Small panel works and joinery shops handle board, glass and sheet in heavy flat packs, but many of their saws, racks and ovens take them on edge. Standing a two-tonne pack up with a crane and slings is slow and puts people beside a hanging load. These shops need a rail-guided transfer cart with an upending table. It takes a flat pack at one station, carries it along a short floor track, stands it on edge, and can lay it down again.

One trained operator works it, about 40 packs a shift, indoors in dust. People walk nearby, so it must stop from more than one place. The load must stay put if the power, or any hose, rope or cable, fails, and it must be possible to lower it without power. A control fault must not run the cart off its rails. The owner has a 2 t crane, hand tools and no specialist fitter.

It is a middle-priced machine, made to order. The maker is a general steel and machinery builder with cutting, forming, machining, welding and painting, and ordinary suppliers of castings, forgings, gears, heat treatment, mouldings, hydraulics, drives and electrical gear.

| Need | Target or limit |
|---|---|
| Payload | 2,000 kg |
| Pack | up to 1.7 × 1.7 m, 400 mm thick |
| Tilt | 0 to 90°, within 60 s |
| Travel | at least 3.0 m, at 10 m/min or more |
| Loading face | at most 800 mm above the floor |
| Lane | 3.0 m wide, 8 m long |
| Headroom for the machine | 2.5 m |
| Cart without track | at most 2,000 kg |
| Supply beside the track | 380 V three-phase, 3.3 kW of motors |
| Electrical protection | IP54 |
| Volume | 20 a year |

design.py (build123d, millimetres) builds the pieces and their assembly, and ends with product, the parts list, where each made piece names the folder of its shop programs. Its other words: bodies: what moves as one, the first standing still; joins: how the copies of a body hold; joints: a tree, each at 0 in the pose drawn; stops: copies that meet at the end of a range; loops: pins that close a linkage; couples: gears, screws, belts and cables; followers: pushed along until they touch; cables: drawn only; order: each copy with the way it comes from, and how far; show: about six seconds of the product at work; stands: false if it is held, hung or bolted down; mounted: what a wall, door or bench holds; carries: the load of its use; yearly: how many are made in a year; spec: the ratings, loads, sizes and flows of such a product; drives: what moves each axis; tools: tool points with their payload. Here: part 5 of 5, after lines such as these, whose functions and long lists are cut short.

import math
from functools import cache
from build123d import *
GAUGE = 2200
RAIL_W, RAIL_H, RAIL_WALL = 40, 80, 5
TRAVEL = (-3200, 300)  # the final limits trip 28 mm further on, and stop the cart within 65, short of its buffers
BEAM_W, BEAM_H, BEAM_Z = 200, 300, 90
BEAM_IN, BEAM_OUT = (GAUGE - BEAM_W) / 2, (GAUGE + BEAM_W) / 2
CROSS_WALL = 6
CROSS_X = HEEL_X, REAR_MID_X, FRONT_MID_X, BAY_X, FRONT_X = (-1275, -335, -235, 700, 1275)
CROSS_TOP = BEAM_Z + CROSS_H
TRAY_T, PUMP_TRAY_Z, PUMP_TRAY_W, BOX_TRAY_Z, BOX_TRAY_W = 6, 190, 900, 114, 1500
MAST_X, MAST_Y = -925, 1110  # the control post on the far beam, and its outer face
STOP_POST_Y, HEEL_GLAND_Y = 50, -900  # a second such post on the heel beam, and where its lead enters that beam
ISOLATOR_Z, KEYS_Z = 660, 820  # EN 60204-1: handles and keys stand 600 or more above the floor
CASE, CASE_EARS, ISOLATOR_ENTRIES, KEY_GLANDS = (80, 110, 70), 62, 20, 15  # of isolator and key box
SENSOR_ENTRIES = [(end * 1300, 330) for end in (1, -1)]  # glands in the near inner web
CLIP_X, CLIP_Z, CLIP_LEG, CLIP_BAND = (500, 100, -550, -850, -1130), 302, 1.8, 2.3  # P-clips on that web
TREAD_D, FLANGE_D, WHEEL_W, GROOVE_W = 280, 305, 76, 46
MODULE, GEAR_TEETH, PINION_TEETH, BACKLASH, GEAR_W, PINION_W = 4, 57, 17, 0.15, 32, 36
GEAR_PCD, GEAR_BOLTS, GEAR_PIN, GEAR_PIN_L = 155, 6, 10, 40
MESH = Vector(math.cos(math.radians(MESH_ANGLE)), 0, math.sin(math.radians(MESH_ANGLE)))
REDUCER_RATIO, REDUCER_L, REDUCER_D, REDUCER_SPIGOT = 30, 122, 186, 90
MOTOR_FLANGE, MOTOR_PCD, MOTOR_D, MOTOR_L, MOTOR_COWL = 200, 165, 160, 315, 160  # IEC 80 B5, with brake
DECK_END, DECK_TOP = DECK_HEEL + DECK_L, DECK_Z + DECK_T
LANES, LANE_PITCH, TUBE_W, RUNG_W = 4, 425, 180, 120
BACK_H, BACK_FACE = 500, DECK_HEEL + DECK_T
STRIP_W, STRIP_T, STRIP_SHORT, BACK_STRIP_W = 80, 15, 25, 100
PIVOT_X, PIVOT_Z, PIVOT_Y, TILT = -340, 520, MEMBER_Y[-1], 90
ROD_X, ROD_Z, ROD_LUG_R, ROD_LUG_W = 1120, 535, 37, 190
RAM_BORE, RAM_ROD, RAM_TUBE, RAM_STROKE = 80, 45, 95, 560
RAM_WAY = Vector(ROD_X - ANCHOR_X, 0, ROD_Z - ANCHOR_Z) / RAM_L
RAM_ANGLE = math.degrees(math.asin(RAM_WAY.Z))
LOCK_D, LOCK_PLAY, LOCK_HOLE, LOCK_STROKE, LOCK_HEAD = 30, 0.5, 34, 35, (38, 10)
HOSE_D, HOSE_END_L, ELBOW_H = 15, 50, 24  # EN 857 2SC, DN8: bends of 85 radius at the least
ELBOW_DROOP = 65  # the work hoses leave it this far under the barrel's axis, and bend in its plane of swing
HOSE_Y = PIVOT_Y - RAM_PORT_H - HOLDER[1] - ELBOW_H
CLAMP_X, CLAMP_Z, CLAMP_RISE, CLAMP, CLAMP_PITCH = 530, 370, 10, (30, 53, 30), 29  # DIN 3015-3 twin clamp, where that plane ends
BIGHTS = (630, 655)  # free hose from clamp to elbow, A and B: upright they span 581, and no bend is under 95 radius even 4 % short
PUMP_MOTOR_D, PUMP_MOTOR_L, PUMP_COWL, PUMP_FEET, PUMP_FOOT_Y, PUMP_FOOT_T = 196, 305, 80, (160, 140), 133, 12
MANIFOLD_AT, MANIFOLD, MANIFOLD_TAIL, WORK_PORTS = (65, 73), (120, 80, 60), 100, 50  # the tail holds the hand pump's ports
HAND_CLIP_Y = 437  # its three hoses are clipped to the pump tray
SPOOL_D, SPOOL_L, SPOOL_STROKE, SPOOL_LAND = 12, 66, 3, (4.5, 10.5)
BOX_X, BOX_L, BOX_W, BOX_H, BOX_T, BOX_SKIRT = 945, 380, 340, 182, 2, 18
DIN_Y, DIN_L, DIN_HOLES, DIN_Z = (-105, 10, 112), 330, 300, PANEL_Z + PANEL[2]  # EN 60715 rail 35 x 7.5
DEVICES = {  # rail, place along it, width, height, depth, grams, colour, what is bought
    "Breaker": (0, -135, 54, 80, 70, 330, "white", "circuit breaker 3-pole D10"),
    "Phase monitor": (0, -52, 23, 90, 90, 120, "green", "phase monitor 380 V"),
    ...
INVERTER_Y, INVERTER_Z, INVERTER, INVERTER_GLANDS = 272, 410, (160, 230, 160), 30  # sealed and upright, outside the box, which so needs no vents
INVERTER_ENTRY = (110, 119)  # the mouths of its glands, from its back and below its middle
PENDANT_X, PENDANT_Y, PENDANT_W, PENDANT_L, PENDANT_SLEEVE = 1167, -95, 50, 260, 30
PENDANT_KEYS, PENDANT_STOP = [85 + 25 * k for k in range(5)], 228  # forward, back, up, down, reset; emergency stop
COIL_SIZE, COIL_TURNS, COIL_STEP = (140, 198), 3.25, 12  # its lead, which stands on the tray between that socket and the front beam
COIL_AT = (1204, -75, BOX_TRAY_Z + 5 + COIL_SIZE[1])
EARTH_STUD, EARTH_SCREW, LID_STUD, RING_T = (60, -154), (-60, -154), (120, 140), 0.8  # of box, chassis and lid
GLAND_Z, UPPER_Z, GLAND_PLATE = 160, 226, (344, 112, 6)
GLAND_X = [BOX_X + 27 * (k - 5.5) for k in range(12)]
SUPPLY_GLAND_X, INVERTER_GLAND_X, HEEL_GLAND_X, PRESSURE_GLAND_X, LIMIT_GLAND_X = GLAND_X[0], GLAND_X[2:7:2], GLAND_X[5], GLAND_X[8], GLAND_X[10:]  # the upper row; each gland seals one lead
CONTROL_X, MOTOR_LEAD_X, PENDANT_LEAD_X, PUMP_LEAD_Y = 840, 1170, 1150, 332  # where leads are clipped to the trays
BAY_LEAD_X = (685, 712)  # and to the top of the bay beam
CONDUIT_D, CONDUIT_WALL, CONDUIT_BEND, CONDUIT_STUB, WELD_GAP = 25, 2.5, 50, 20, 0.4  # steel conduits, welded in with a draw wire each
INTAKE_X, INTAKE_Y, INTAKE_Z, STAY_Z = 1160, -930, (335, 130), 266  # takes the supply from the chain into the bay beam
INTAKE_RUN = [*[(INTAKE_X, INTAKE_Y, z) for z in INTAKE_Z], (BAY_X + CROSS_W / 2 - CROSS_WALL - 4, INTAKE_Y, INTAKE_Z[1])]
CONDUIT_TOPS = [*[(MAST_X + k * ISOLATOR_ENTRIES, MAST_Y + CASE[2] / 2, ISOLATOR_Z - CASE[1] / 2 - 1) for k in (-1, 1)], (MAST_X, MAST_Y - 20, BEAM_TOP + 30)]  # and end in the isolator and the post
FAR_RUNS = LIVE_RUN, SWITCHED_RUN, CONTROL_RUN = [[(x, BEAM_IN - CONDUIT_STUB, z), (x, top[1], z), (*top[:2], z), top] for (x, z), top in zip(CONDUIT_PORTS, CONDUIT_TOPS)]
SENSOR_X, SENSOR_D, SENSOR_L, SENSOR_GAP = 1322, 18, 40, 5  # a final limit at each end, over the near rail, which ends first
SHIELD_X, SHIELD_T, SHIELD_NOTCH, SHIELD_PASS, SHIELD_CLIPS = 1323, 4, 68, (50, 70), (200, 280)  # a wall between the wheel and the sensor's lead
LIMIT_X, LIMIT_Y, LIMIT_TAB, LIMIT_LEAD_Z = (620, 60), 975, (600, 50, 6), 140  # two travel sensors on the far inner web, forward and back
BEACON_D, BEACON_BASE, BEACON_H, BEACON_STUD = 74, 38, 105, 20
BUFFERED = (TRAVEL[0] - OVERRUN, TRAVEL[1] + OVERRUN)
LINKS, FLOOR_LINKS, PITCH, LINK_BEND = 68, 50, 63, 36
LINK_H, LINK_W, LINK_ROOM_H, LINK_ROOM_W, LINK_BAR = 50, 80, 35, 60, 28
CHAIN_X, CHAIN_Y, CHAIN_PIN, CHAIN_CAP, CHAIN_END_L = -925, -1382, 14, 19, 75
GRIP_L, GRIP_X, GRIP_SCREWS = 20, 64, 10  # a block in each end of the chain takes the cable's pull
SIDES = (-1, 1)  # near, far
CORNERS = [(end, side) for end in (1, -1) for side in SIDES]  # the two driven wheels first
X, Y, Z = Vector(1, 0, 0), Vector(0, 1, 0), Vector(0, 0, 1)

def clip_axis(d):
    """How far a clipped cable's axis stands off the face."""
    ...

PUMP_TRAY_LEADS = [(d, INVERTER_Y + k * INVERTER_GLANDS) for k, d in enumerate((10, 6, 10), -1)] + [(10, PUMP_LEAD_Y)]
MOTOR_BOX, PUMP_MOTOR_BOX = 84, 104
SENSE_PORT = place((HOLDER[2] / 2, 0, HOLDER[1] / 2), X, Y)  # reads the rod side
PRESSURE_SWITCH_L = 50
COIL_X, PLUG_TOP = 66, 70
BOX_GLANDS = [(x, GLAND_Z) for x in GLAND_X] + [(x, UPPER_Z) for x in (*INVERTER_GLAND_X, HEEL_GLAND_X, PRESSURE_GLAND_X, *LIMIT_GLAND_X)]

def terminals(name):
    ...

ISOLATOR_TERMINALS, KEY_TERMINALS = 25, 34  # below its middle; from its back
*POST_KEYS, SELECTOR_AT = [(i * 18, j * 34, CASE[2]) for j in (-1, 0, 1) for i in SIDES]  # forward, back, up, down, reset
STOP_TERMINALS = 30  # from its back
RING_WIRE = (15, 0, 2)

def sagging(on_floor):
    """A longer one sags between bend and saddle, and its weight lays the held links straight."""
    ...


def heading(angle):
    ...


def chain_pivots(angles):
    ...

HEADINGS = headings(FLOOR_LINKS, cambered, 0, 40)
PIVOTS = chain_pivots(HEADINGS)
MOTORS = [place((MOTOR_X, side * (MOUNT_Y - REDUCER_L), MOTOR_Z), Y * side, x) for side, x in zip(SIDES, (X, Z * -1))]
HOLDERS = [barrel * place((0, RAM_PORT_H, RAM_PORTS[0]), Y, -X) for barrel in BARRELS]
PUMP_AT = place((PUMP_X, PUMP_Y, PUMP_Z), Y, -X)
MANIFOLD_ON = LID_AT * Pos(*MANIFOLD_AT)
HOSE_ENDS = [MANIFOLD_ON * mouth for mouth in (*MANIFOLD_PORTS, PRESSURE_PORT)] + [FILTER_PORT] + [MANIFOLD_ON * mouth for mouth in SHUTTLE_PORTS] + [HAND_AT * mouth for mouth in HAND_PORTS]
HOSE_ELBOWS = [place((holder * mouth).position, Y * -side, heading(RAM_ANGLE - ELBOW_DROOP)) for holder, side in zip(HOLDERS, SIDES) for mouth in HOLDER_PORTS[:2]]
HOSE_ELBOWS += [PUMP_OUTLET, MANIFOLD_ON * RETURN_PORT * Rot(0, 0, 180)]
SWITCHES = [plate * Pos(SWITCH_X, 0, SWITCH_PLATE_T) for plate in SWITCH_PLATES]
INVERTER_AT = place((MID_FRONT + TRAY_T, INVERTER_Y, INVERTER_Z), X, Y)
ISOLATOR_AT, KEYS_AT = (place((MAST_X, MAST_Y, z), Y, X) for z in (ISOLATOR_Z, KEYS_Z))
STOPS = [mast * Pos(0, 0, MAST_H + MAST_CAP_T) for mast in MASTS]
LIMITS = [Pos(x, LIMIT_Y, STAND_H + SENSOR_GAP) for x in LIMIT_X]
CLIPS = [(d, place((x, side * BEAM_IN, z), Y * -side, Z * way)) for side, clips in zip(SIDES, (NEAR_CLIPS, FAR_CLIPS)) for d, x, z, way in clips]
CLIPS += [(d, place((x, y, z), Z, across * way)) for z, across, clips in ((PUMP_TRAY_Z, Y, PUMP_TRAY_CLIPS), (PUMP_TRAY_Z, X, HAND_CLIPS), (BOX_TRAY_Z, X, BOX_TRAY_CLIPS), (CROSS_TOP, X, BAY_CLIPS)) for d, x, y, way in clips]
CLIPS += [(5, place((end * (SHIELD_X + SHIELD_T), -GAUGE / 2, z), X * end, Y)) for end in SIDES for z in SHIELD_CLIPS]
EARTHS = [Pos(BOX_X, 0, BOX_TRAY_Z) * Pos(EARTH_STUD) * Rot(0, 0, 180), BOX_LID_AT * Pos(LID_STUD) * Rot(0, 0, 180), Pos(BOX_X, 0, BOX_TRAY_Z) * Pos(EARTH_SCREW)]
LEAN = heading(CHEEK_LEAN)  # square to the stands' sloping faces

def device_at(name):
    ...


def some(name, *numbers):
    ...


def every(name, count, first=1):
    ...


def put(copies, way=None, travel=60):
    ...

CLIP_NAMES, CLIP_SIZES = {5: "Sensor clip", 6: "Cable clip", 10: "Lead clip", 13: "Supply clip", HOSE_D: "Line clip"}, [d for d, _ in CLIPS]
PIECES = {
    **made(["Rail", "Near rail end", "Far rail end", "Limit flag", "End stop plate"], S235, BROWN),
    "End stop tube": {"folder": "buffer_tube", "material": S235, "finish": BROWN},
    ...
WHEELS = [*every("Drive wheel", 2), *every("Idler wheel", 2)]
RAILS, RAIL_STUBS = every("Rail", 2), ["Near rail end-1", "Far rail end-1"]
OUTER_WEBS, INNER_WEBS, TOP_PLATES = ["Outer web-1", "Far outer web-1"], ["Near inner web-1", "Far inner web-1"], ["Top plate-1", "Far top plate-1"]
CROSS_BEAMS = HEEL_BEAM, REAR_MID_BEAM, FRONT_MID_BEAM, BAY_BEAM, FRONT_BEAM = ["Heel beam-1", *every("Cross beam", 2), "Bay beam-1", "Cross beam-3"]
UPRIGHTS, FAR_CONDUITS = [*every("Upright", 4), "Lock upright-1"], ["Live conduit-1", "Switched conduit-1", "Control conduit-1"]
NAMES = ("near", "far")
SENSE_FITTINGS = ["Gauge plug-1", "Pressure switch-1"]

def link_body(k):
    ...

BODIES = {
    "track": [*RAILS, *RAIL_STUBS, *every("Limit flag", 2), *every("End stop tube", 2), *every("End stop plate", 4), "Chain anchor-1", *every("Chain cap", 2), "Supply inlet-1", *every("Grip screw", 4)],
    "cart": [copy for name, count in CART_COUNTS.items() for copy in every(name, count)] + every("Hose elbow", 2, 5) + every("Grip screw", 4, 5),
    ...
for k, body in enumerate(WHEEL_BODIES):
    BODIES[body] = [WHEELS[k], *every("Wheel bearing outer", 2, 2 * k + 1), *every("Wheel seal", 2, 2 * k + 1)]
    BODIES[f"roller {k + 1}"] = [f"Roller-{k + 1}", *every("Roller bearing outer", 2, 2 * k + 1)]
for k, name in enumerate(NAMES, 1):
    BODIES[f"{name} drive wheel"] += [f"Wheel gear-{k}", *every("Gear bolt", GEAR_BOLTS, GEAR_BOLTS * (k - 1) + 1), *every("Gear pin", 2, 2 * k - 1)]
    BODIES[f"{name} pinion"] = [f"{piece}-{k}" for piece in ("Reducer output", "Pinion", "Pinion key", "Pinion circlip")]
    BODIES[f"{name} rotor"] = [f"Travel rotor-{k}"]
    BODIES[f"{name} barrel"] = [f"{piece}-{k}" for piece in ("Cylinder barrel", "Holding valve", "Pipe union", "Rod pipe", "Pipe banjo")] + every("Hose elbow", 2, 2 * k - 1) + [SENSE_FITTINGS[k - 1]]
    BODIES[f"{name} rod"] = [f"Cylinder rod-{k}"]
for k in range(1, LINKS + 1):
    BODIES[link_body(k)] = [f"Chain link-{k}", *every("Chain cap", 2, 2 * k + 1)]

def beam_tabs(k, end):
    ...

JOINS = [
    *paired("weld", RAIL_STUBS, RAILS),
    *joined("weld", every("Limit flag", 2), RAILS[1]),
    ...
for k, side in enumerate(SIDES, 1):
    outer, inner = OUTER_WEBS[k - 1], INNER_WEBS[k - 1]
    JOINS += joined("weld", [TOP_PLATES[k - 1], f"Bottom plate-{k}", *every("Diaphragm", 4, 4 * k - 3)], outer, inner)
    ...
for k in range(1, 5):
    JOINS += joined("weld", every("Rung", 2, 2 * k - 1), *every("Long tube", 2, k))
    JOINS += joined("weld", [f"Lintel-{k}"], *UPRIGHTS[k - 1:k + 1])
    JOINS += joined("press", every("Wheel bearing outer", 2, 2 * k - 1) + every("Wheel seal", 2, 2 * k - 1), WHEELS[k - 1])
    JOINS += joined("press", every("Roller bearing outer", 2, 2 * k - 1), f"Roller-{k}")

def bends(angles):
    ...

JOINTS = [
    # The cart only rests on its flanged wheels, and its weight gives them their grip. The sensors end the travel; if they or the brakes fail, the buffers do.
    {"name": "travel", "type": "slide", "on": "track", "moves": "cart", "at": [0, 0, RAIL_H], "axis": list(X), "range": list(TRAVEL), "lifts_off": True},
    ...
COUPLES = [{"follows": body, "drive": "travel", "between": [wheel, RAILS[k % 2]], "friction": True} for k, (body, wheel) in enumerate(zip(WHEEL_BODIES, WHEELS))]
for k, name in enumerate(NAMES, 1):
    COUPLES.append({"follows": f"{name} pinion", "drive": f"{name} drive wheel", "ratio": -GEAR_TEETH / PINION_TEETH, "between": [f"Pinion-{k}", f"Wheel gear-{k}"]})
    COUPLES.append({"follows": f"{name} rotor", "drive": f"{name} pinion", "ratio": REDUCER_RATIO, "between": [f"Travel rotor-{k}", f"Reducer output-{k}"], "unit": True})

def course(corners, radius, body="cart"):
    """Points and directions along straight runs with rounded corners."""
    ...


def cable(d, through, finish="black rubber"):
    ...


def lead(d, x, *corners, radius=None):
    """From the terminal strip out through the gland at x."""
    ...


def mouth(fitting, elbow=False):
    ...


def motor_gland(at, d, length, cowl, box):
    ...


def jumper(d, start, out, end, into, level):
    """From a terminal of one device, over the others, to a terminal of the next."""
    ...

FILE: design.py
def inverter_lead(d, x, y):
    """From the terminal strip through the upper row of glands, and along the pump tray."""
    entry, level = (INVERTER_AT * Pos(y - INVERTER_Y, -INVERTER_ENTRY[1], INVERTER_ENTRY[0])).position, PUMP_TRAY_Z + clip_axis(d)
    return cable(d, course([*upper_lead(x, y, OVER), (DOWN_X, y, OVER), (DOWN_X, y, level), (entry.X, y, level), entry], 32))


def upper_lead(x, y, level):
    """The corners from the terminal strip through the gland at x in the upper row, and up to the bay beam's top."""
    return [(x, DIN_Y[2], DIN_Z + DEVICES["Terminal strip"][4]), (x, DIN_Y[2], UPPER_Z), (x, y, UPPER_Z), (x, y, level)]


def beside(k, corners):
    """The corners of one of two 5 mm leads that share their clips."""
    return [Vector(corner) + Vector(k, k, k) * 1.8 for corner in corners]


def sensor_tail(end):
    """Through the near web, round the wheel shield, and down its outer face through two clips, with no slack."""
    x, y, turn = SHIELD_X + SHIELD_T + clip_axis(5), -GAUGE / 2, -BEAM_IN - 30
    corners = [(ENTRY_X, -RUN_Y, ENTRY_Z), (ENTRY_X, turn, ENTRY_Z), (x, turn, ENTRY_Z), (x, y, ENTRY_Z), (x, y, 175), (SENSOR_X, y, 140), (SENSOR_X, y, RAIL_H + SENSOR_GAP + SENSOR_L)]
    return [(end * a, b, c) for a, b, c in corners]


def heel_lead(k, *tail):
    """One of the pair that runs from a gland in each row over the bay beam and back along the near web."""
    x, level, riser = BAY_LEAD_X[1], CROSS_TOP + clip_axis(10), 405 + 5 * k
    own = [(HEEL_GLAND_X, y, GLAND_Z) for y in (STRIP_Y, riser)] if k > 0 else upper_lead(HEEL_GLAND_X, riser, 320)[:-1]
    shared = [(HEEL_GLAND_X, 405, 320), (x, 405, 320), (x, 200, 320), (x, 100, level), (x, -900, level), (620, -CLIP_Y, CLIP_Z), (-1170, -CLIP_Y, CLIP_Z)]
    return cable(5, course([*own, *beside(k, shared), *tail], 15))


def limit_lead(k, *tail):
    """One of the pair that runs from two glands along the bay beam and down the far web."""
    x, level = BAY_LEAD_X[1], CROSS_TOP + clip_axis(10)
    *own, top = upper_lead(LIMIT_GLAND_X[k > 0], 500, level)
    shared = [top, (x, 500, level), (x, CLIP_Y - 20, level), (640, CLIP_Y - 20, level), (640, CLIP_Y - 20, 200)]
    return cable(5, course([*own, *beside(k, shared), *tail], 15))


def pendant_coil():
    """The spare lead, coiled beside the pendant, and its way into the sleeve."""
    (x, y, z), through = COIL_AT, []
    for k in range(round(8 * COIL_TURNS) + 1):
        (wide, high), way = (size - COIL_STEP * k / 8 for size in COIL_SIZE), heading(45 * k)
        through.append(["cart", [x, y - wide * way.Z, z - high * way.X], list(Vector(0, -wide * way.X, high * way.Z).normalized())])
    sleeve = BOX_TRAY_Z + PENDANT_L + PENDANT_SLEEVE
    return [*through, ["cart", [PENDANT_X + 8, PENDANT_Y - 40, sleeve + 45], list(Y)], ["cart", [PENDANT_X, PENDANT_Y, sleeve], list(-Z)]]


def earth_wire(k, *corners):
    """From a ring terminal to the earth terminals of the strip."""
    start, end = (EARTHS[k] * Pos(0, 0, BOX_T) * Pos(RING_WIRE)).position, (corners[-1][0], DIN_Y[2], DIN_Z + DEVICES["Terminal strip"][4])
    return cable(3, course([start, (corners[0][0], start.Y, start.Z), *corners, end], 9), "green plastic")


def bight(k, line):
    """Points and directions from a clamp to an elbow: the hose hangs as deep as its length lets it."""
    end, droop, way = mouth(HOSE_ELBOWS[2 * k + line], True), RAM_ANGLE - ELBOW_DROOP, heading(CLAMP_RISE)
    start = Vector(CLAMP_X, SIDES[k] * HOSE_Y, CLAMP_Z) - heading(CLAMP_RISE + 90) * SIDES[line] * CLAMP_PITCH / 2 - way * CLAMP[0] / 2
    low, high = 50, 300
    for _ in range(16):
        deep = (low + high) / 2
        through = [(start, -way), (end + heading(droop + 10) * deep - Y * SIDES[k] * line * HOSE_D, -heading(droop + 40)), (end, -heading(droop))]
        if sum(Spline(a, b, tangents=(u, v)).length for (a, u), (b, v) in zip(through, through[1:])) > BIGHTS[line]:
            high = deep
        else:
            low = deep
    return through


def work_hose(k, line):
    """From port A or B to a clamp, and on to the holding valve in a bight that lies in the barrel's plane of swing."""
    start, ((clamped, way), *free) = mouth(HOSE_ENDS[2 * k + line]), bight(k, line)
    fixed = course([start, (start.X, SIDES[k] * 330, start.Z), clamped - way * 170, clamped], 90)
    return cable(HOSE_D, fixed + [[f"{NAMES[k]} barrel", list(point), list(way)] for point, way in free])


def pressure_lead():
    """Along the bay beam, over the far clamp, and tied to hose A on its way to the pressure switch."""
    (clamped, way), (middle, along), _ = bight(1, 0)
    x, level, over, switch = BAY_LEAD_X[0], CROSS_TOP + clip_axis(5), clamped + Y * 10 + heading(CLAMP_RISE + 90) * 15, HOLDERS[1] * SENSE_PORT
    fixed = course([*upper_lead(PRESSURE_GLAND_X, 470, OVER), (x, 470, level), (x, over.Y, level), (640, over.Y, 345), over - way * 60, over], 15)
    return cable(5, fixed + [["far barrel", list(middle + Y * 10), list(along)], ["far barrel", list((switch * Pos(0, 0, PRESSURE_SWITCH_L)).position), list(-switch.z_axis.direction)]])


def hand_hose(k):
    """From the hand pump down the far web, under the cylinder and its hoses, and through a clip up to the manifold."""
    start, end, level = mouth(HOSE_ENDS[9 + k]), mouth(HOSE_ENDS[6 + k]), PUMP_TRAY_Z + clip_axis(HOSE_D)
    down, up = start.Y - 105, HAND_CLIP_Y - 102
    return cable(HOSE_D, course([start, (start.X, down, start.Z), (start.X, down, level), (end.X, HAND_CLIP_Y + 40, level), (end.X, up, level), (end.X, up, end.Z), end], 90))


def return_hose():
    """A loop over the tank's near end, which gives when its ends are screwed in."""
    start, end = mouth(HOSE_ELBOWS[5], True), mouth(HOSE_ENDS[5])
    reach = (start.X - end.X) / 2 + 10
    return cable(HOSE_D, course([start, (start.X, end.Y - 20, end.Z), *[(x, end.Y - 20 - reach, end.Z - 50) for x in (start.X, end.X)], (end.X, end.Y - 20, end.Z), end], 90))


NEAR_GLAND, FAR_GLAND = (motor_gland(at, MOTOR_D, MOTOR_L, MOTOR_COWL, MOTOR_BOX) for at in MOTORS)
PUMP_GLAND = motor_gland(PUMP_AT, PUMP_MOTOR_D, PUMP_MOTOR_L, PUMP_COWL, PUMP_MOTOR_BOX)
DOWN_GLAND, UP_GLAND = ((switch * Pos(0, -30, 15)).position for switch in SWITCHES)
PLUGS = [(MANIFOLD_ON * Pos(k * COIL_X, 14, MANIFOLD[2] + PLUG_TOP - 12)).position for k in SIDES]
PUMP_OUT, VALVE_IN = mouth(HOSE_ELBOWS[4], True), mouth(HOSE_ENDS[4])
OVER, DOWN_X, ON_TRAY = CROSS_TOP + 12, 600, PUMP_TRAY_Z + clip_axis(10)  # over the bay beam, and down to the pump tray
LEAD_Z, SUPPLY_LEVEL = (BOX_TRAY_Z + clip_axis(d) for d in (10, 13))  # on the box tray
CLIP_Y, RUN_Y = BEAM_IN - clip_axis(10), BEAM_IN - 43  # along an inner web, and before its glands: outside the table's sweep
(ENTRY_X, ENTRY_Z), STRIP_Y = SENSOR_ENTRIES[0], DIN_Y[2] + DEVICES["Terminal strip"][3] / 2
BREAKER_IN = (device_at("Breaker") * Pos(terminals("Breaker")[7])).position
LIVE_END, SWITCHED_END = ((x, y, ISOLATOR_Z - ISOLATOR_TERMINALS) for x, y, _ in CONDUIT_TOPS[:2])
KEYS_IN, KEYS_OUT = ((KEYS_AT * Pos(k * KEY_GLANDS, 0, KEY_TERMINALS)).position for k in SIDES)
POST_STOP, HEEL_STOP = ((stop * Pos(0, 0, STOP_TERMINALS)).position for stop in STOPS)
LIMIT_TOPS = [(limit * Pos(0, 0, SENSOR_L)).position for limit in LIMITS]
DUCT_Z = BEAM_Z + CROSS_WALL + 7  # on the floor of a cross beam
G, LIVE_X = GLAND_X, LIVE_RUN[0][0]
SUPPLY = course([LIVE_END, *LIVE_RUN[2:0:-1], (LIVE_X, 920, LIVE_RUN[0][2]), (LIVE_X, 700, DUCT_Z), (LIVE_X, -750, DUCT_Z), (LIVE_X, INTAKE_Y, INTAKE_Z[1]), *INTAKE_RUN[1::-1]], CONDUIT_BEND)[:-1]
SUPPLY += course([INTAKE_RUN[0], (INTAKE_X, INTAKE_Y, 405), (1205, -1200, 408), (1236, -1320, 390), (1236, CHAIN_Y, PIVOTS[-1].Z), (PIVOTS[-1].X - 20, CHAIN_Y, PIVOTS[-1].Z)], 42)
SUPPLY += [[link_body(k + 1), list((PIVOTS[k] + PIVOTS[k + 1]) / 2), list(-heading(HEADINGS[k]))] for k in reversed(range(LINKS))]
SUPPLY += [["track", [CHAIN_X - GRIP_X, CHAIN_Y, LINK_H / 2], list(-X)]]

# Supply rails, and what hangs on them:
#   380 V 3~, 9 A: keyed inlet at the chain's anchor, 5 x 2.5 mm2 through the chain, and from the near beam on in earthed steel of its
#     own (intake conduit, bay beam, live conduit; each is labelled as live) to the isolator on the control post. A second conduit
#     leads from there to the box: breaker D10, main contactor. With the isolator locked off, nothing on the trays or in the box is live.
#     Pump motor, 4.9 A: pump contactor and overload relay, 4 x 1.5 mm2.
#     Two travel motors, 1.5 A each: inverter (4.1 A, ramps of 0.6 s), by a feed, a screened output and a control lead to the terminal strip.
#     Their brakes, 0.2 A each: brake relay, behind the main contactor. 8 x 1 mm2 to each motor, with its thermal switch.
#     Each motor is earthed by its cable; box, lid and chassis have an earth wire each.
#   24 V DC, 5 A: power supply, ahead of the main contactor.
#     Controller, 18 inputs: four keys, back-off, deck-down and upright switches, two travel sensors, two outputs of the pressure switch,
#     two thermal switches, phase monitor, overload relay, inverter fault, safety relay, limit relay.
#     7 of 12 outputs: inverter forward and back, brake relay, pump contactor, beacon (0.13 A), and two relays of the module
#     for the valve coils (1.25 A each, 3 x 0.75 mm2).
#     The key selector on the post feeds either the post's keys or the pendant's, so that a stowed pendant is dead; both stops always work.
#     The cart travels only with the deck down, and the pump runs only with a coil on and the cart at rest. A travel sensor that meets
#     its flag ends travel that way, within 70 mm. Raising ends 3 s after the upright switch, when the pistons have crept home in their
#     cushions; 100 bar on the rod side ends it at once and sounds the beacon. Lowering ends at 45 bar there, once the deck-down switch is made.
#     Three emergency stops in series (pendant, control post, heel post), two channels, and the reset keys: safety relay.
#     Both rail sensors: limit relay, whose contacts lie in the same two channels, so that no program stands between them and the stop.
#     The selector's sprung third position bridges those contacts, for backing off; the controller then allows only the way back.
#     The safety relay drops the main contactor, the inverter's safe torque off and the coils' 24 V, so the motors stop, the brakes close,
#     the valve centres and vents A and B, and the counterbalance valves hold the table.
#     Pendant: 12 x 0.5 mm2; post: 18 x 0.34 mm2; each sensor, switch and stop: 4 x 0.34 mm2.
CABLES = [
    cable(13, SUPPLY),
    cable(13, course([BREAKER_IN, (BREAKER_IN.X, BREAKER_IN.Y, UPPER_Z), *[(SUPPLY_GLAND_X, y, z) for y, z in ((460, UPPER_Z), (610, SUPPLY_LEVEL), (740, SUPPLY_LEVEL), (910, SWITCHED_RUN[0][2]))], SWITCHED_RUN[0]], 40)[:-1]
          + course([*SWITCHED_RUN[:3], SWITCHED_END], CONDUIT_BEND)),
    cable(10, lead(10, G[0], 390, *[(CONTROL_X, y, z) for y, z in ((520, LEAD_Z), (730, LEAD_Z), (910, CONTROL_RUN[0][2]))], *CONTROL_RUN[1:3], (*CONTROL_RUN[3][:2], 480),
                   (KEYS_IN.X, MAST_Y - 60, 680), (KEYS_IN.X, MAST_Y - 60, KEYS_Z), KEYS_IN, radius=CONDUIT_BEND)),
    cable(5, course([KEYS_OUT, (KEYS_OUT.X, POST_STOP.Y, KEYS_Z), (POST_STOP.X, POST_STOP.Y, KEYS_Z + 55), POST_STOP], 15)),
    *[inverter_lead(d, x, y) for x, (d, y) in zip(INVERTER_GLAND_X, PUMP_TRAY_LEADS)],
    cable(10, lead(10, G[1], PUMP_LEAD_Y, (G[1], PUMP_LEAD_Y, OVER), (DOWN_X, PUMP_LEAD_Y, OVER), (DOWN_X, PUMP_LEAD_Y, ON_TRAY), (-130, PUMP_LEAD_Y, ON_TRAY), (-130, PUMP_GLAND.Y, ON_TRAY), (-130, PUMP_GLAND.Y, PUMP_GLAND.Z), PUMP_GLAND)),
    *[cable(6, lead(6, G[2 + k], y, (G[2 + k], y, OVER), (x, y, OVER), (x, y - 200, 500), (plug.X, plug.Y + 70 - 20 * k, plug.Z), plug)) for k, (plug, x, y) in enumerate(zip(PLUGS, (622, 637), (380, 365)))],
    cable(5, lead(5, G[4], UP_GLAND.Y, (G[4], UP_GLAND.Y, OVER), (620, UP_GLAND.Y, OVER), *[(x, y, PUMP_TRAY_Z + 3) for x, y in ((620, UP_GLAND.Y), (540, 365), (-80, 365), (-160, UP_GLAND.Y))], (-160, UP_GLAND.Y, UP_GLAND.Z), UP_GLAND)),
    heel_lead(1, (-1230, HEEL_GLAND_Y - 20, 345), *[(HEEL_X, y, z) for y, z in ((HEEL_GLAND_Y, 345), (HEEL_GLAND_Y, DUCT_Z), (STOP_POST_Y, DUCT_Z))], HEEL_STOP),
    heel_lead(-1, (-1250, -RUN_Y, ENTRY_Z), *sensor_tail(-1)),
    limit_lead(1, (LIMIT_X[0], LIMIT_Y, 150), LIMIT_TOPS[0]),
    limit_lead(-1, *[(x, BEAM_IN - clip_axis(5), LIMIT_LEAD_Z) for x in (600, LIMIT_X[1] + 40)], (LIMIT_X[1], LIMIT_Y, LIMIT_LEAD_Z), LIMIT_TOPS[1]),
    pressure_lead(),
    cable(10, lead(10, G[6], 260, (G[6], 340, LEAD_Z), (G[6], 600, LEAD_Z), (FAR_GLAND.X, 680, LEAD_Z), (FAR_GLAND.X, FAR_GLAND.Y, LEAD_Z), FAR_GLAND)),
    cable(5, lead(5, G[7], 420, (1200, 520, GLAND_Z), (1200, DOWN_GLAND.Y, GLAND_Z), (1200, DOWN_GLAND.Y, 320), (DOWN_GLAND.X, DOWN_GLAND.Y, 380), DOWN_GLAND)),
    cable(5, lead(5, G[8], 385, (1219, 385, GLAND_Z), (1219, -RUN_Y, GLAND_Z), (1219, -RUN_Y, ENTRY_Z), *sensor_tail(1), radius=15)),
    cable(5, lead(5, G[9], 350, (1207, 350, GLAND_Z), (1207, 130, GLAND_Z), (1207, 130, 300), (FRONT_X, 130, 300), (FRONT_X, 90, 369), (FRONT_X, BEACON_D / 2, 369), radius=18)),
    cable(10, lead(10, G[10], 310, (1190, 310, LEAD_Z), (1190, 200, LEAD_Z), (1216, 100, LEAD_Z), (1216, -150, LEAD_Z), (MOTOR_LEAD_X, -240, LEAD_Z), (MOTOR_LEAD_X, NEAR_GLAND.Y, LEAD_Z), (MOTOR_LEAD_X, NEAR_GLAND.Y, NEAR_GLAND.Z), NEAR_GLAND)),
    cable(10, lead(10, G[11], 250, (PENDANT_LEAD_X, 250, LEAD_Z), (PENDANT_LEAD_X, 120, LEAD_Z), radius=32) + pendant_coil()),
    jumper(3, "Breaker", 5, "Main contactor", 0, 88),
    jumper(2, "Breaker", 4, "Phase monitor", 0, 92),
    jumper(3, "Breaker", 11, "Power supply", 0, 100),
    jumper(3, "Main contactor", 3, "Pump contactor", 1, 88),
    jumper(3, "Pump contactor", 7, "Overload relay", 5, 88),
    jumper(4, "Overload relay", 7, "Terminal strip", 27, 88),
    jumper(3, "Main contactor", 5, "Terminal strip", 13, 128),
    jumper(2, "Main contactor", 2, "Brake relay", 0, 100),
    jumper(2, "Brake relay", 4, "Terminal strip", 33, 118),
    jumper(2, "Power supply", 3, "Relay module", 0, 96),
    jumper(2, "Power supply", 2, "Safety relay", 2, 116),
    jumper(2, "Power supply", 4, "Controller", 23, 96),
    jumper(2, "Power supply", 6, "Terminal strip", 17, 96),
    jumper(2, "Safety relay", 2, "Main contactor", 9, 108),
    jumper(2, "Safety relay", 1, "Relay module", 2, 124),
    jumper(3, "Safety relay", 3, "Terminal strip", 28, 104),
    jumper(2, "Safety relay", 0, "Controller", 11, 136),
    jumper(2, "Power supply", 7, "Limit relay", 2, 120),
    jumper(3, "Limit relay", 1, "Safety relay", 3, 130),
    jumper(2, "Limit relay", 2, "Controller", 22, 140),
    jumper(4, "Limit relay", 3, "Terminal strip", 35, 112),
    jumper(2, "Phase monitor", 3, "Controller", 8, 94),
    jumper(2, "Overload relay", 6, "Controller", 9, 122),
    jumper(5, "Controller", 16, "Terminal strip", 3, 90),
    jumper(3, "Controller", 19, "Terminal strip", 8, 90),
    jumper(2, "Controller", 10, "Pump contactor", 6, 112),
    jumper(2, "Controller", 7, "Brake relay", 3, 144),
    jumper(3, "Controller", 21, "Relay module", 6, 112),
    jumper(4, "Relay module", 9, "Terminal strip", 26, 80),
    earth_wire(0, (BOX_X + 25, EARTH_STUD[1], 150), (BOX_X + 57, EARTH_STUD[1], 200), (BOX_X + 57, EARTH_STUD[1], 290), (BOX_X + 57, DIN_Y[2], 290)),
    earth_wire(2, (BOX_X - 25, EARTH_SCREW[1], 150), (BOX_X - 72, EARTH_SCREW[1], 200), (BOX_X - 72, EARTH_SCREW[1], 278), (BOX_X - 72, DIN_Y[2], 278)),
    earth_wire(1, (BOX_X + 85, -LID_STUD[1], 270), (BOX_X + 155, -70, 292), (BOX_X + 90, 20, 292), (BOX_X + 155, DIN_Y[2], 292)),  # slack for lifting the lid
    cable(HOSE_D, course([PUMP_OUT, (PUMP_OUT.X, PUMP_OUT.Y, VALVE_IN.Z), VALVE_IN], 100)),
    return_hose(),
    *[work_hose(k, line) for k in (0, 1) for line in (0, 1)],
    *[hand_hose(k) for k in range(3)],
]


def side_beam(k, side, inside, through):
    """inside: the steps before the outer web closes the beam; through: those after it."""
    out = Y * side
    return {"group": f"{NAMES[k - 1]} beam", "steps": [
        put([f"Bottom plate-{k}"]), put([INNER_WEBS[k - 1]], -out), put(every("Diaphragm", 4, 4 * k - 3), Z, 300), *inside, put([OUTER_WEBS[k - 1]], out),
        put([f"Buffer tube-{k}"], -Z), put(some("Buffer plate", k, k + 2), -Z, 80), *through,
        *[put(beam_tabs(k, end), X * end) for end in SIDES], put(every("Screw tab", 2, 2 * k + 19), -Z), put([TOP_PLATES[k - 1]], Z, 240), put(some("Axle plate", k, k + 2), out),
        put([f"Drive pad-{k}", f"Idler pad-{k}", *every("Lifting eye", 2, 2 * k - 1)], -out)]}


def wheel_set(k, end, side):
    out, steps = Y * side, [put([WHEELS[k - 1]])]
    for n, way in ((2 * k - 1, -out), (2 * k, out)):
        steps += [put([f"Wheel bearing outer-{n}", f"Wheel bearing inner-{n}"], way), put([f"Wheel seal-{n}"], way), put([f"Wheel spacer-{n}"], way)]
    steps.insert(4, put([f"Bearing spacer-{k}"], out, 110))
    if end > 0:
        steps += [put(every("Gear pin", 2, 2 * k - 1), -out), put([f"Wheel gear-{k}"], -out), put(every("Gear bolt", GEAR_BOLTS, GEAR_BOLTS * (k - 1) + 1), -out)]
    return [{"group": f"wheel set {k}", "steps": steps}, put([f"@wheel set {k}"], -Z, 320), put([f"Wheel axle-{k}"], out, 260), put([f"Keeper plate-{k}"], Z, 120),
            put(every("Keeper screw", 2, 2 * k - 1), -out), put([f"Grease nipple-{k}"], out)]


def travel_drive(k, side):
    out, unit = Y * side, [f"{piece}-{k}" for piece in ("Reducer case", "Reducer output", "Travel motor", "Travel rotor", "Travel brake", "Travel cowl")]
    steps = [put(unit), put([f"Pinion key-{k}"], MESH), put([f"Pinion-{k}"], out), put([f"Pinion circlip-{k}"], out)]
    return [{"group": f"gear motor {k}", "steps": steps}, put([f"@gear motor {k}"], -out, 120), put(every("Reducer screw", 4, 4 * k - 3), -out, 460)]


def cylinder(k, side):
    inboard = Y * -side
    line = [put([f"Holding valve-{k}"]), put([SENSE_FITTINGS[k - 1]], (HOLDERS[k - 1] * SENSE_PORT).z_axis.direction), put([f"Pipe union-{k}"], RAM_WAY), put([f"Rod pipe-{k}"], RAM_WAY), put([f"Pipe banjo-{k}"], RAM_WAY)]
    steps = [put([f"Cylinder barrel-{k}", f"Cylinder rod-{k}"]), {"group": f"rod line {k}", "steps": line}, put([f"@rod line {k}"], inboard), put(every("Hose elbow", 2, 2 * k - 1), inboard)]
    return [{"group": f"cylinder {k}", "steps": steps}, put([f"@cylinder {k}"], Z, 400), *pinned(k, inboard), put([f"Hose clamp-{k}"], inboard), put([f"Clamp screw-{k}"], inboard)]


def pinned(k, way):
    return [put([f"Cylinder pin-{k}"], way, 110), put([f"Pin circlip-{2 * k - 1}"], Y, 20), put([f"Pin circlip-{2 * k}"], -Y, 20)]


def roller_set(k):
    steps = [put([f"Roller-{k}"]), put([f"Roller axle-{k}"], Y, 250)]
    for n, way in ((2 * k - 1, Y), (2 * k, -Y)):
        steps += [put([f"Roller bearing outer-{n}", f"Roller bearing inner-{n}"], way), put([f"Roller circlip-{n}"], way)]
    return [{"group": f"roller set {k}", "steps": steps}, put([f"@roller set {k}"], Z, 100), put(every("Roller screw", 2, 2 * k - 1), Z)]


def sensor(k, copy):
    """It comes from below with one nut on it; the other nut is run down from above."""
    steps = [put([copy]), put([f"Sensor nut-{2 * k}"], -Z)]
    return [{"group": f"sensor {k}", "steps": steps}, put([f"@sensor {k}"], -Z), put([f"Sensor nut-{2 * k - 1}"], Z, 25)]


def stop_station(k):
    return [put([f"Stop base-{k}"], Z), put(every("Small screw", 2, 2 * k + 7), Z), put([f"Stop lid-{k}", f"Stop button-{k}"], Z)]

def clipped(way):
    """The clips that are put on from this side, and their screws."""
    chosen = [k for k, (_, clip) in enumerate(CLIPS) if clip.z_axis.direction.dot(way) > 0.5]
    return [put([f"{CLIP_NAMES[CLIP_SIZES[k]]}-{CLIP_SIZES[:k + 1].count(CLIP_SIZES[k])}" for k in chosen], way, 30), put([f"Clip screw-{k + 1}" for k in chosen], way, 30)]


def frame_glands(way, *places):
    return put([f"Cable gland-{len(BOX_GLANDS) + k}" for k in places], way, 40)


CHASSIS = [
    side_beam(1, -1, [put(every("Wheel shield", 2), -Y, 200), put(every("Sensor tab", 2), -Z)], []), side_beam(2, 1, [put(FAR_CONDUITS, Y, 240)], [put(["Lock sleeve-1"], Y, 300), put(["Limit tab-1", "Conduit bush-1"], -Y)]),
    put(["@near beam"]), put([HEEL_BEAM, REAR_MID_BEAM, BAY_BEAM, FRONT_BEAM], Y), put([FRONT_MID_BEAM], Y), put(["@far beam"], Y), put(some("Conduit bush", 2, 4), Z),
    put(["Pump tray-1", "Box tray-1"], Z, 200), put(every("Outer cheek", 2) + every("Inner cheek", 2), Z), put(every("Face plate", 2), LEAN), put(every("Doubler", 2), X), put(every("Anchor lug", 4), X),
    put([*every("Post", 2), "Beacon stand-1", "Switch pad-2", "Control post-1", "Stop post-1", "Pendant socket-1"], Z), put(every("Pad plate", 2) + every("Stop cap", 2), Z), put(["Switch pad-1"], -Y), put(["Inverter plate-1"], X),
    put(every("Hose bracket", 2), -X), {"group": "intake", "steps": [put(["Intake conduit-1"]), put(["Conduit bush-3"], -X)]}, {"put": ["@intake"], "path": [[20, 0, 0], [0, 0, 300]]}, put(["Conduit stay-1"], Z, 100)]
TABLE = [
    put(["End tube-1"]), put(every("Long tube", 5), X), put(["End tube-2"], X), put(every("Rung", 8), Z, 80), put(some("Tube cap", 1, 3), -Y), put(some("Tube cap", 2, 4), Y),
    put(UPRIGHTS, Z), put(every("Lintel", 4), X, 80), put(["Backrest cap-1"], Z), put(every("Backrest strip", 5), X), put(every("Deck strip", 5), Z),
    put(["Corner plate-1"], -Y), put(["Corner plate-2"], Y), put(every("Roller seat", 8), Z), put(every("Doubler", 2, 3) + every("Rod doubler", 2), -Z), put(every("Pivot lug", 4) + every("Rod lug", 4), -Z),
    put(["Pivot sleeve-1"], -Y, 150), put(["Pivot sleeve-2"], Y, 150), put(some("Pivot bush", 1, 3), -Y), put(some("Pivot bush", 2, 4), Y),
    *[step for k in range(1, LANES + 1) for step in roller_set(k)]]
VALVE_BLOCK = [put(["Manifold-1"]), put(["Pressure gauge-1"], -X), put(["Direction valve-1", "Valve spool-1"], Z), put(every("Valve screw", 4), Z, 90)]
TANK = [
    put(["Tank shell-1"]), *[put([f"{piece}-{k}" for piece in pieces], Y * side) for k, side in enumerate(SIDES, 1) for pieces in (["Tank end"], ["Tank socket"], ["Port seal", "Port seal lip"])], put(["Tank rim-1"], Z),
    put(["Drain plug-1"], -Y), put(["Suction strainer-1"], Y, 160), put(["Tank gasket-1"], Z), {"group": "tank lid", "steps": [put(["Tank lid-1"]), put(["Tank socket-3"], Z)]}, put(["@tank lid"], Z), put(every("Tank screw", 8), Z),
    put(["Return filter-1"], Z, 170), put(every("Tank screw", 2, 9), Z), put(["Port seal-3", "Port seal lip-3"], Z), put(["Filler breather-1"], Z, 170), {"group": "valve block", "steps": VALVE_BLOCK}, put(["@valve block"], Z, 180), put(every("Manifold screw", 4), Z, 130),
    put(some("Hose end", 1, 2, 6), -Y, 20), put(some("Hose end", 3, 4, 7, 8, 9), Y, 20), put(["Hose end-5"], -X, 20), put(["Hose elbow-6"], X, 20)]
SUCTION = [put(["Suction hose-1"]), put(every("Hose clip", 2), -Y, 30)]
PUMP = [
    put(["Pump motor-1", "Pump cowl-1", "Pump rotor-1"]), put(["Pump coupling-1"], Y), put(["Set screw-1"], -X), put(["Bell housing-1"], Y, 110), put(every("Bell screw", 4), Y, 110),
    put(["Gear pump-1", "Pump shaft-1"], Y), put(every("Pump screw", 4), Y, 110), put(["Suction elbow-1"], X), put(["Hose elbow-5"], -X)]
PANEL_STEPS = [put(["Mounting panel-1"]), put(every("DIN rail", 3), Z), put(every("Small screw", 6), Z), *[put([f"{name}-1"], X, 360) for name in DEVICES]]
BOX = [put(["Box shell-1"]), put(["Box end-1"], -X), put(["Box end-2"], X), put(["Gland plate-1"], Y), put(every("Screw tab", 4, 17), Z), put([*every("Cable gland", len(BOX_GLANDS)), "Supply gland-1"], Y),
       put(["Earth stud-1"], -Z), put(["Ring terminal-1"], Z, 200), put(["Earth nut-1"], Z, 200)]
BOX_LID = [put(["Box lid-1"]), put(["Earth stud-2"], Z), put(["Lid handle-1"], Z), put([*some("Small screw", 7, 8), "Ring terminal-2"], -Z), put(["Earth nut-2"], -Z)]
CART = [
    {"group": "chassis", "steps": CHASSIS}, put(["@chassis"]), put(every("Blanking screw", 3), Z),
    *[step for way in (X, -X, Y, -Y, Z) for step in clipped(way)], *[step for k, copy in enumerate(every("Rail sensor", 2) + every("Travel sensor", 2), 1) for step in sensor(k, copy)],
    frame_glands(Y, 1, 2, 6, 7), frame_glands(Z, 3, 4, 5), put(["Conduit gland-1"], Z), put(some("Conduit gland", 2, 3), -Y),
    put(["Inverter-1"], X), put(every("Inverter screw", 4), X, 170),
    *[step for k, corner in enumerate(CORNERS, 1) for step in wheel_set(k, *corner)],
    *[step for k, side in enumerate(SIDES, 1) for step in travel_drive(k, side)],
    put(every("End cover", 2), X), put(every("End cover", 2, 3), -X),
    put(every("Cover screw", 8), X), put(every("Cover screw", 8, 9), -X),
    *[put(some("Gear guard", k, k + 2), Y * side, 110) for k, side in enumerate(SIDES, 1)], put(every("Cover screw", 8, 29), -Z),
    put(["Hand pump-1", "Hand lever-1"], Z), put(every("Hand pump screw", 4), Z, 120), put(every("Hose end", 3, 10), -Y, 20),
    put(["Lock pin-1"], Y, 300), {"group": "plunger", "steps": [put(["Plunger body-1", "Plunger knob-1"]), put(["Plunger nut-1"], -Z)]}, put(["@plunger"], Z),
    {"group": "pump set", "steps": PUMP}, put(["@pump set"], Z, 300), *[put(every("Lock nut", 2, k + 2), X * k) for k in SIDES], put(every("Motor bolt", 4), -Z),
    {"group": "tank", "steps": TANK}, put(["@tank"], Z, 300), put(every("Tank bolt", 4), -Z), put(every("Lock nut", 4, 5), Z), {"group": "suction line", "steps": SUCTION}, put(["@suction line"], Y),
    {"group": "box", "steps": BOX}, put(["@box"], Z, 300), put(["Ring terminal-3", *every("Panel spacer", 4)], Z, 200), put(["Cover screw-37"], Z, 200), {"group": "panel", "steps": PANEL_STEPS}, put(["@panel"], Z, 200), put(every("Panel screw", 4), Z, 200),
    put(["Box gasket-1"], Z), {"group": "box lid", "steps": BOX_LID}, put(["@box lid"], Z), put(every("Cover screw", 4, 17), Z),
    put(["Pendant-1", *every("Pendant key", len(PENDANT_KEYS)), "Pendant stop-1"], Z, 100),
    *[put(copies, way) for k, way in ((1, -Y), (2, Z)) for copies in ([f"Switch plate-{k}"], every("Cover screw", 2, 2 * k + 19), [f"Limit switch-{k}", f"Switch lever-{k}"], every("Switch screw", 2, 2 * k - 1))],
    put(["Isolator-1", "Isolator handle-1"], Z, 20), put(["Key box-1", *every("Post key", len(POST_KEYS)), "Key selector-1"], Y), put(every("Small screw", 4, 13), Y, 90), *stop_station(1), *stop_station(2),
    put(["Beacon base-1", "Beacon lens-1"], Z), {"put": ["Lock nut-9"], "path": [[0, 0, -18], [70, 0, 0]]},
    *[step for k, side in enumerate(SIDES, 1) for step in cylinder(k, side)],
    {"group": "upending table", "steps": TABLE}, put(["@upending table"], Z, 200), put(every("Pivot shim", 4), -X, 90),
    *[step for k, side in enumerate(SIDES, 1) for step in (put([f"Pivot pin-{k}"], Y * side, 210), *pinned(k + 2, Y * side))],
    put(some("Keeper plate", 5, 6), -X, 100), *[put([*every("Keeper screw", 2, 2 * k + 7), f"Grease nipple-{k + 4}"], Y * -side) for k, side in enumerate(SIDES, 1)],
    put(["Chain arm-1"], Z), put(some("Cover screw", 26, 28), Z), *[put([f"Buffer base-{k}", f"Buffer rubber-{k}"], X * end) for k, (end, _) in enumerate(CORNERS, 1)]]
CHAIN_STEPS = [put(["Chain anchor-1"]), *[put([f"Chain link-{k}"], heading(angle - bend / 2)) for k, (angle, bend) in enumerate(zip(HEADINGS, bends(HEADINGS)), 1)], put(["Chain bracket-1"], -X),
               *[put(some("Chain cap", *range(k, 2 * LINKS + 3, 2)), Y * side, 20) for k, side in enumerate(SIDES, 1)],
               put(["Supply inlet-1", "Cable grip-1"], -X), put(some("Grip screw", 1, 2, 5, 6), -Y), put(some("Grip screw", 3, 4, 7, 8), Y)]


def rolled(on_floor):
    """The cart's place and the chain's bends when so many links lie on the floor."""
    angles = sagging(on_floor)
    move = {link_body(k): round(new - old, 6) for k, (new, old) in enumerate(zip(bends(angles), bends(HEADINGS)), 1)}
    return {"move": {"travel": round(chain_pivots(angles)[-1].X - PIVOTS[-1].X, 3), **move}, "seconds": 1 / 24, "steady": True}


OUTWARD = [FLOOR_LINKS - k / 2 for k in range(-TRAVEL[0] // PITCH + 1)]
UPENDING = [{"move": {"spool": -SPOOL_STROKE}, "seconds": 0.1}, {"move": {"tilt": TILT, "pump rotor": 1440}, "seconds": 2},
            {"move": {"spool": SPOOL_STROKE}, "seconds": 0.2}, {"move": {"tilt": 0, "pump rotor": 2880}, "seconds": 1.5}, {"move": {"spool": 0}, "seconds": 0.1}]
LIFT_FLOW = {"of": "oil", "bar": 120, "in": list(HOSE_ENDS[4].position), "out": list(HOSE_ENDS[0].position), "open": {"spool": -SPOOL_STROKE}, "shut": {"spool": 0}}
VENT_FLOW = {"of": "oil", "bar": 50, "in": list(HOSE_ENDS[0].position), "out": list(HOSE_ELBOWS[5].position), "open": {"spool": 0}, "shut": {"spool": -SPOOL_STROKE}}
TRAVEL_RATIO = REDUCER_RATIO * GEAR_TEETH / PINION_TEETH
TRAVEL_FORCE = round(2 * 3.75 * TRAVEL_RATIO * 0.9 / (TREAD_D / 2000), -2)  # two motors of 3.75 N m
# The lifting line's relief limits the moment at lift-off, where the rated load needs 38 of its 50 bar. Past the balance point the pressure switch takes over:
# the rated load makes 87 bar on the rod side, and at 100 (2,600 kg when upright) raising stops, while 85 of the pump's 120 bar still pull the table back.
# Without power the hand pump lowers the table, or raises it to where the lock pin holds it; a stroke toward raising, or the bleed screws, let off trapped oil.
LIFT_TORQUE = round(2 * math.pi * RAM_BORE ** 2 / 4 * 5 * 0.386, -2)  # both cylinders push at 5 MPa on their arm at lift-off
PULL_TORQUE = round(2 * math.pi * (RAM_BORE ** 2 - RAM_ROD ** 2) / 4 * 12 * 0.199, -2)  # and pull at 12 MPa on their arm when upright

product = {
    "name": "Rail-guided transfer cart with upending table",
    "yearly": 20,
    "pieces": PIECES,
    "bodies": BODIES,
    "joins": JOINS,
    "joints": JOINTS,
    "stops": [{"joint": "tilt", "at": 0, "between": ["End tube-2", "Pad plate-1"]}, {"joint": "tilt", "at": TILT, "between": ["Cylinder rod-1", "Cylinder barrel-1"]},
              {"joint": "lock", "at": LOCK_STROKE, "between": ["Lock pin-1", "Lock sleeve-1"]},
              *[{"joint": "travel", "at": BUFFERED[end > 0], "between": [f"Buffer rubber-{k}", f"End stop plate-{k}"]} for k, (end, _) in enumerate(CORNERS, 1)]],
    "loops": [*[{"between": [f"{name} rod", "table"], "at": [ROD_X, side * PIVOT_Y, ROD_Z], "axis": list(Y)} for name, side in zip(NAMES, SIDES)],
              {"between": [link_body(LINKS), "cart"], "at": list(PIVOTS[-1]), "axis": list(Y)}],
    "couples": COUPLES,
    "followers": [{"joint": "down lever", "between": ["Switch lever-1", "End tube-2"], "toward": -1}, {"joint": "up lever", "between": ["Switch lever-2", "Long tube-4"], "toward": -1}],
    "drives": [
        # Each axis has a second motor or cylinder on the far side, and is rated for the pair; the tilt's brake is its counterbalance valves
        {"joint": "travel", "by": ["Travel motor-1", "Travel rotor-1"], "rated": TRAVEL_FORCE, "peak": 1.5 * TRAVEL_FORCE, "speed": 200, "brake": True},
        {"joint": "tilt", "by": ["Cylinder barrel-1", "Cylinder rod-1"], "rated": PULL_TORQUE, "peak": LIFT_TORQUE, "speed": 2, "brake": True},
        {"joint": "pump rotor", "by": ["Pump motor-1", "Pump rotor-1"], "rated": 14.7, "peak": 33, "speed": 8580}],
    "tools": [{"on": "Deck strip-3", "at": [(BACK_FACE + DECK_END) / 2, 0, DECK_TOP + STRIP_T], "payload_kg": 2000}],
    # Loose sheets are strapped before they are upended.
    # A load on battens lies on the strips; a flat one puts two thirds of its weight on the rollers, which stand proud of them.
    "carries": [{"on": every("Deck strip", 5), "newtons": 19600}, {"on": every("Roller", LANES), "newtons": 12700}],
    "cables": CABLES,
    "order": [put(RAILS), put(RAIL_STUBS, -X), put(every("Limit flag", 2), -Y), put(every("End stop tube", 2), Y), put(every("End stop plate", 4), Z, 100),
              {"group": "whole cart", "steps": CART}, put(["@whole cart"], Z, 100),
              {"group": "drag chain", "steps": CHAIN_STEPS}, put(["@drag chain"], -Y, 150), put(some("Cover screw", 25, 27), Z),
              {"group": "chain rest", "steps": [put(["Chain outrigger-1"]), put(["Chain saddle-1"], -Y)]}, put(["@chain rest"], -Z), put(every("Outrigger screw", 4), -Y)],
    "show": [*[rolled(n) for n in OUTWARD[1:]], *UPENDING, *[rolled(n) for n in OUTWARD[-2::-1]]],
    # On site the rails and the chain's fixed end are anchored to the floor; the anchors are left out
    "stands": False,
    "mounted": [*RAILS, "Chain anchor-1"],
    # The mass is an estimate: 1,730 kg for the machine, and 110 kg for rails and chain.
    "spec": {"grams": 1840000, "volts": 380, "watts": 3300, "ip": 54, "flows": [LIFT_FLOW, VENT_FLOW]},
}
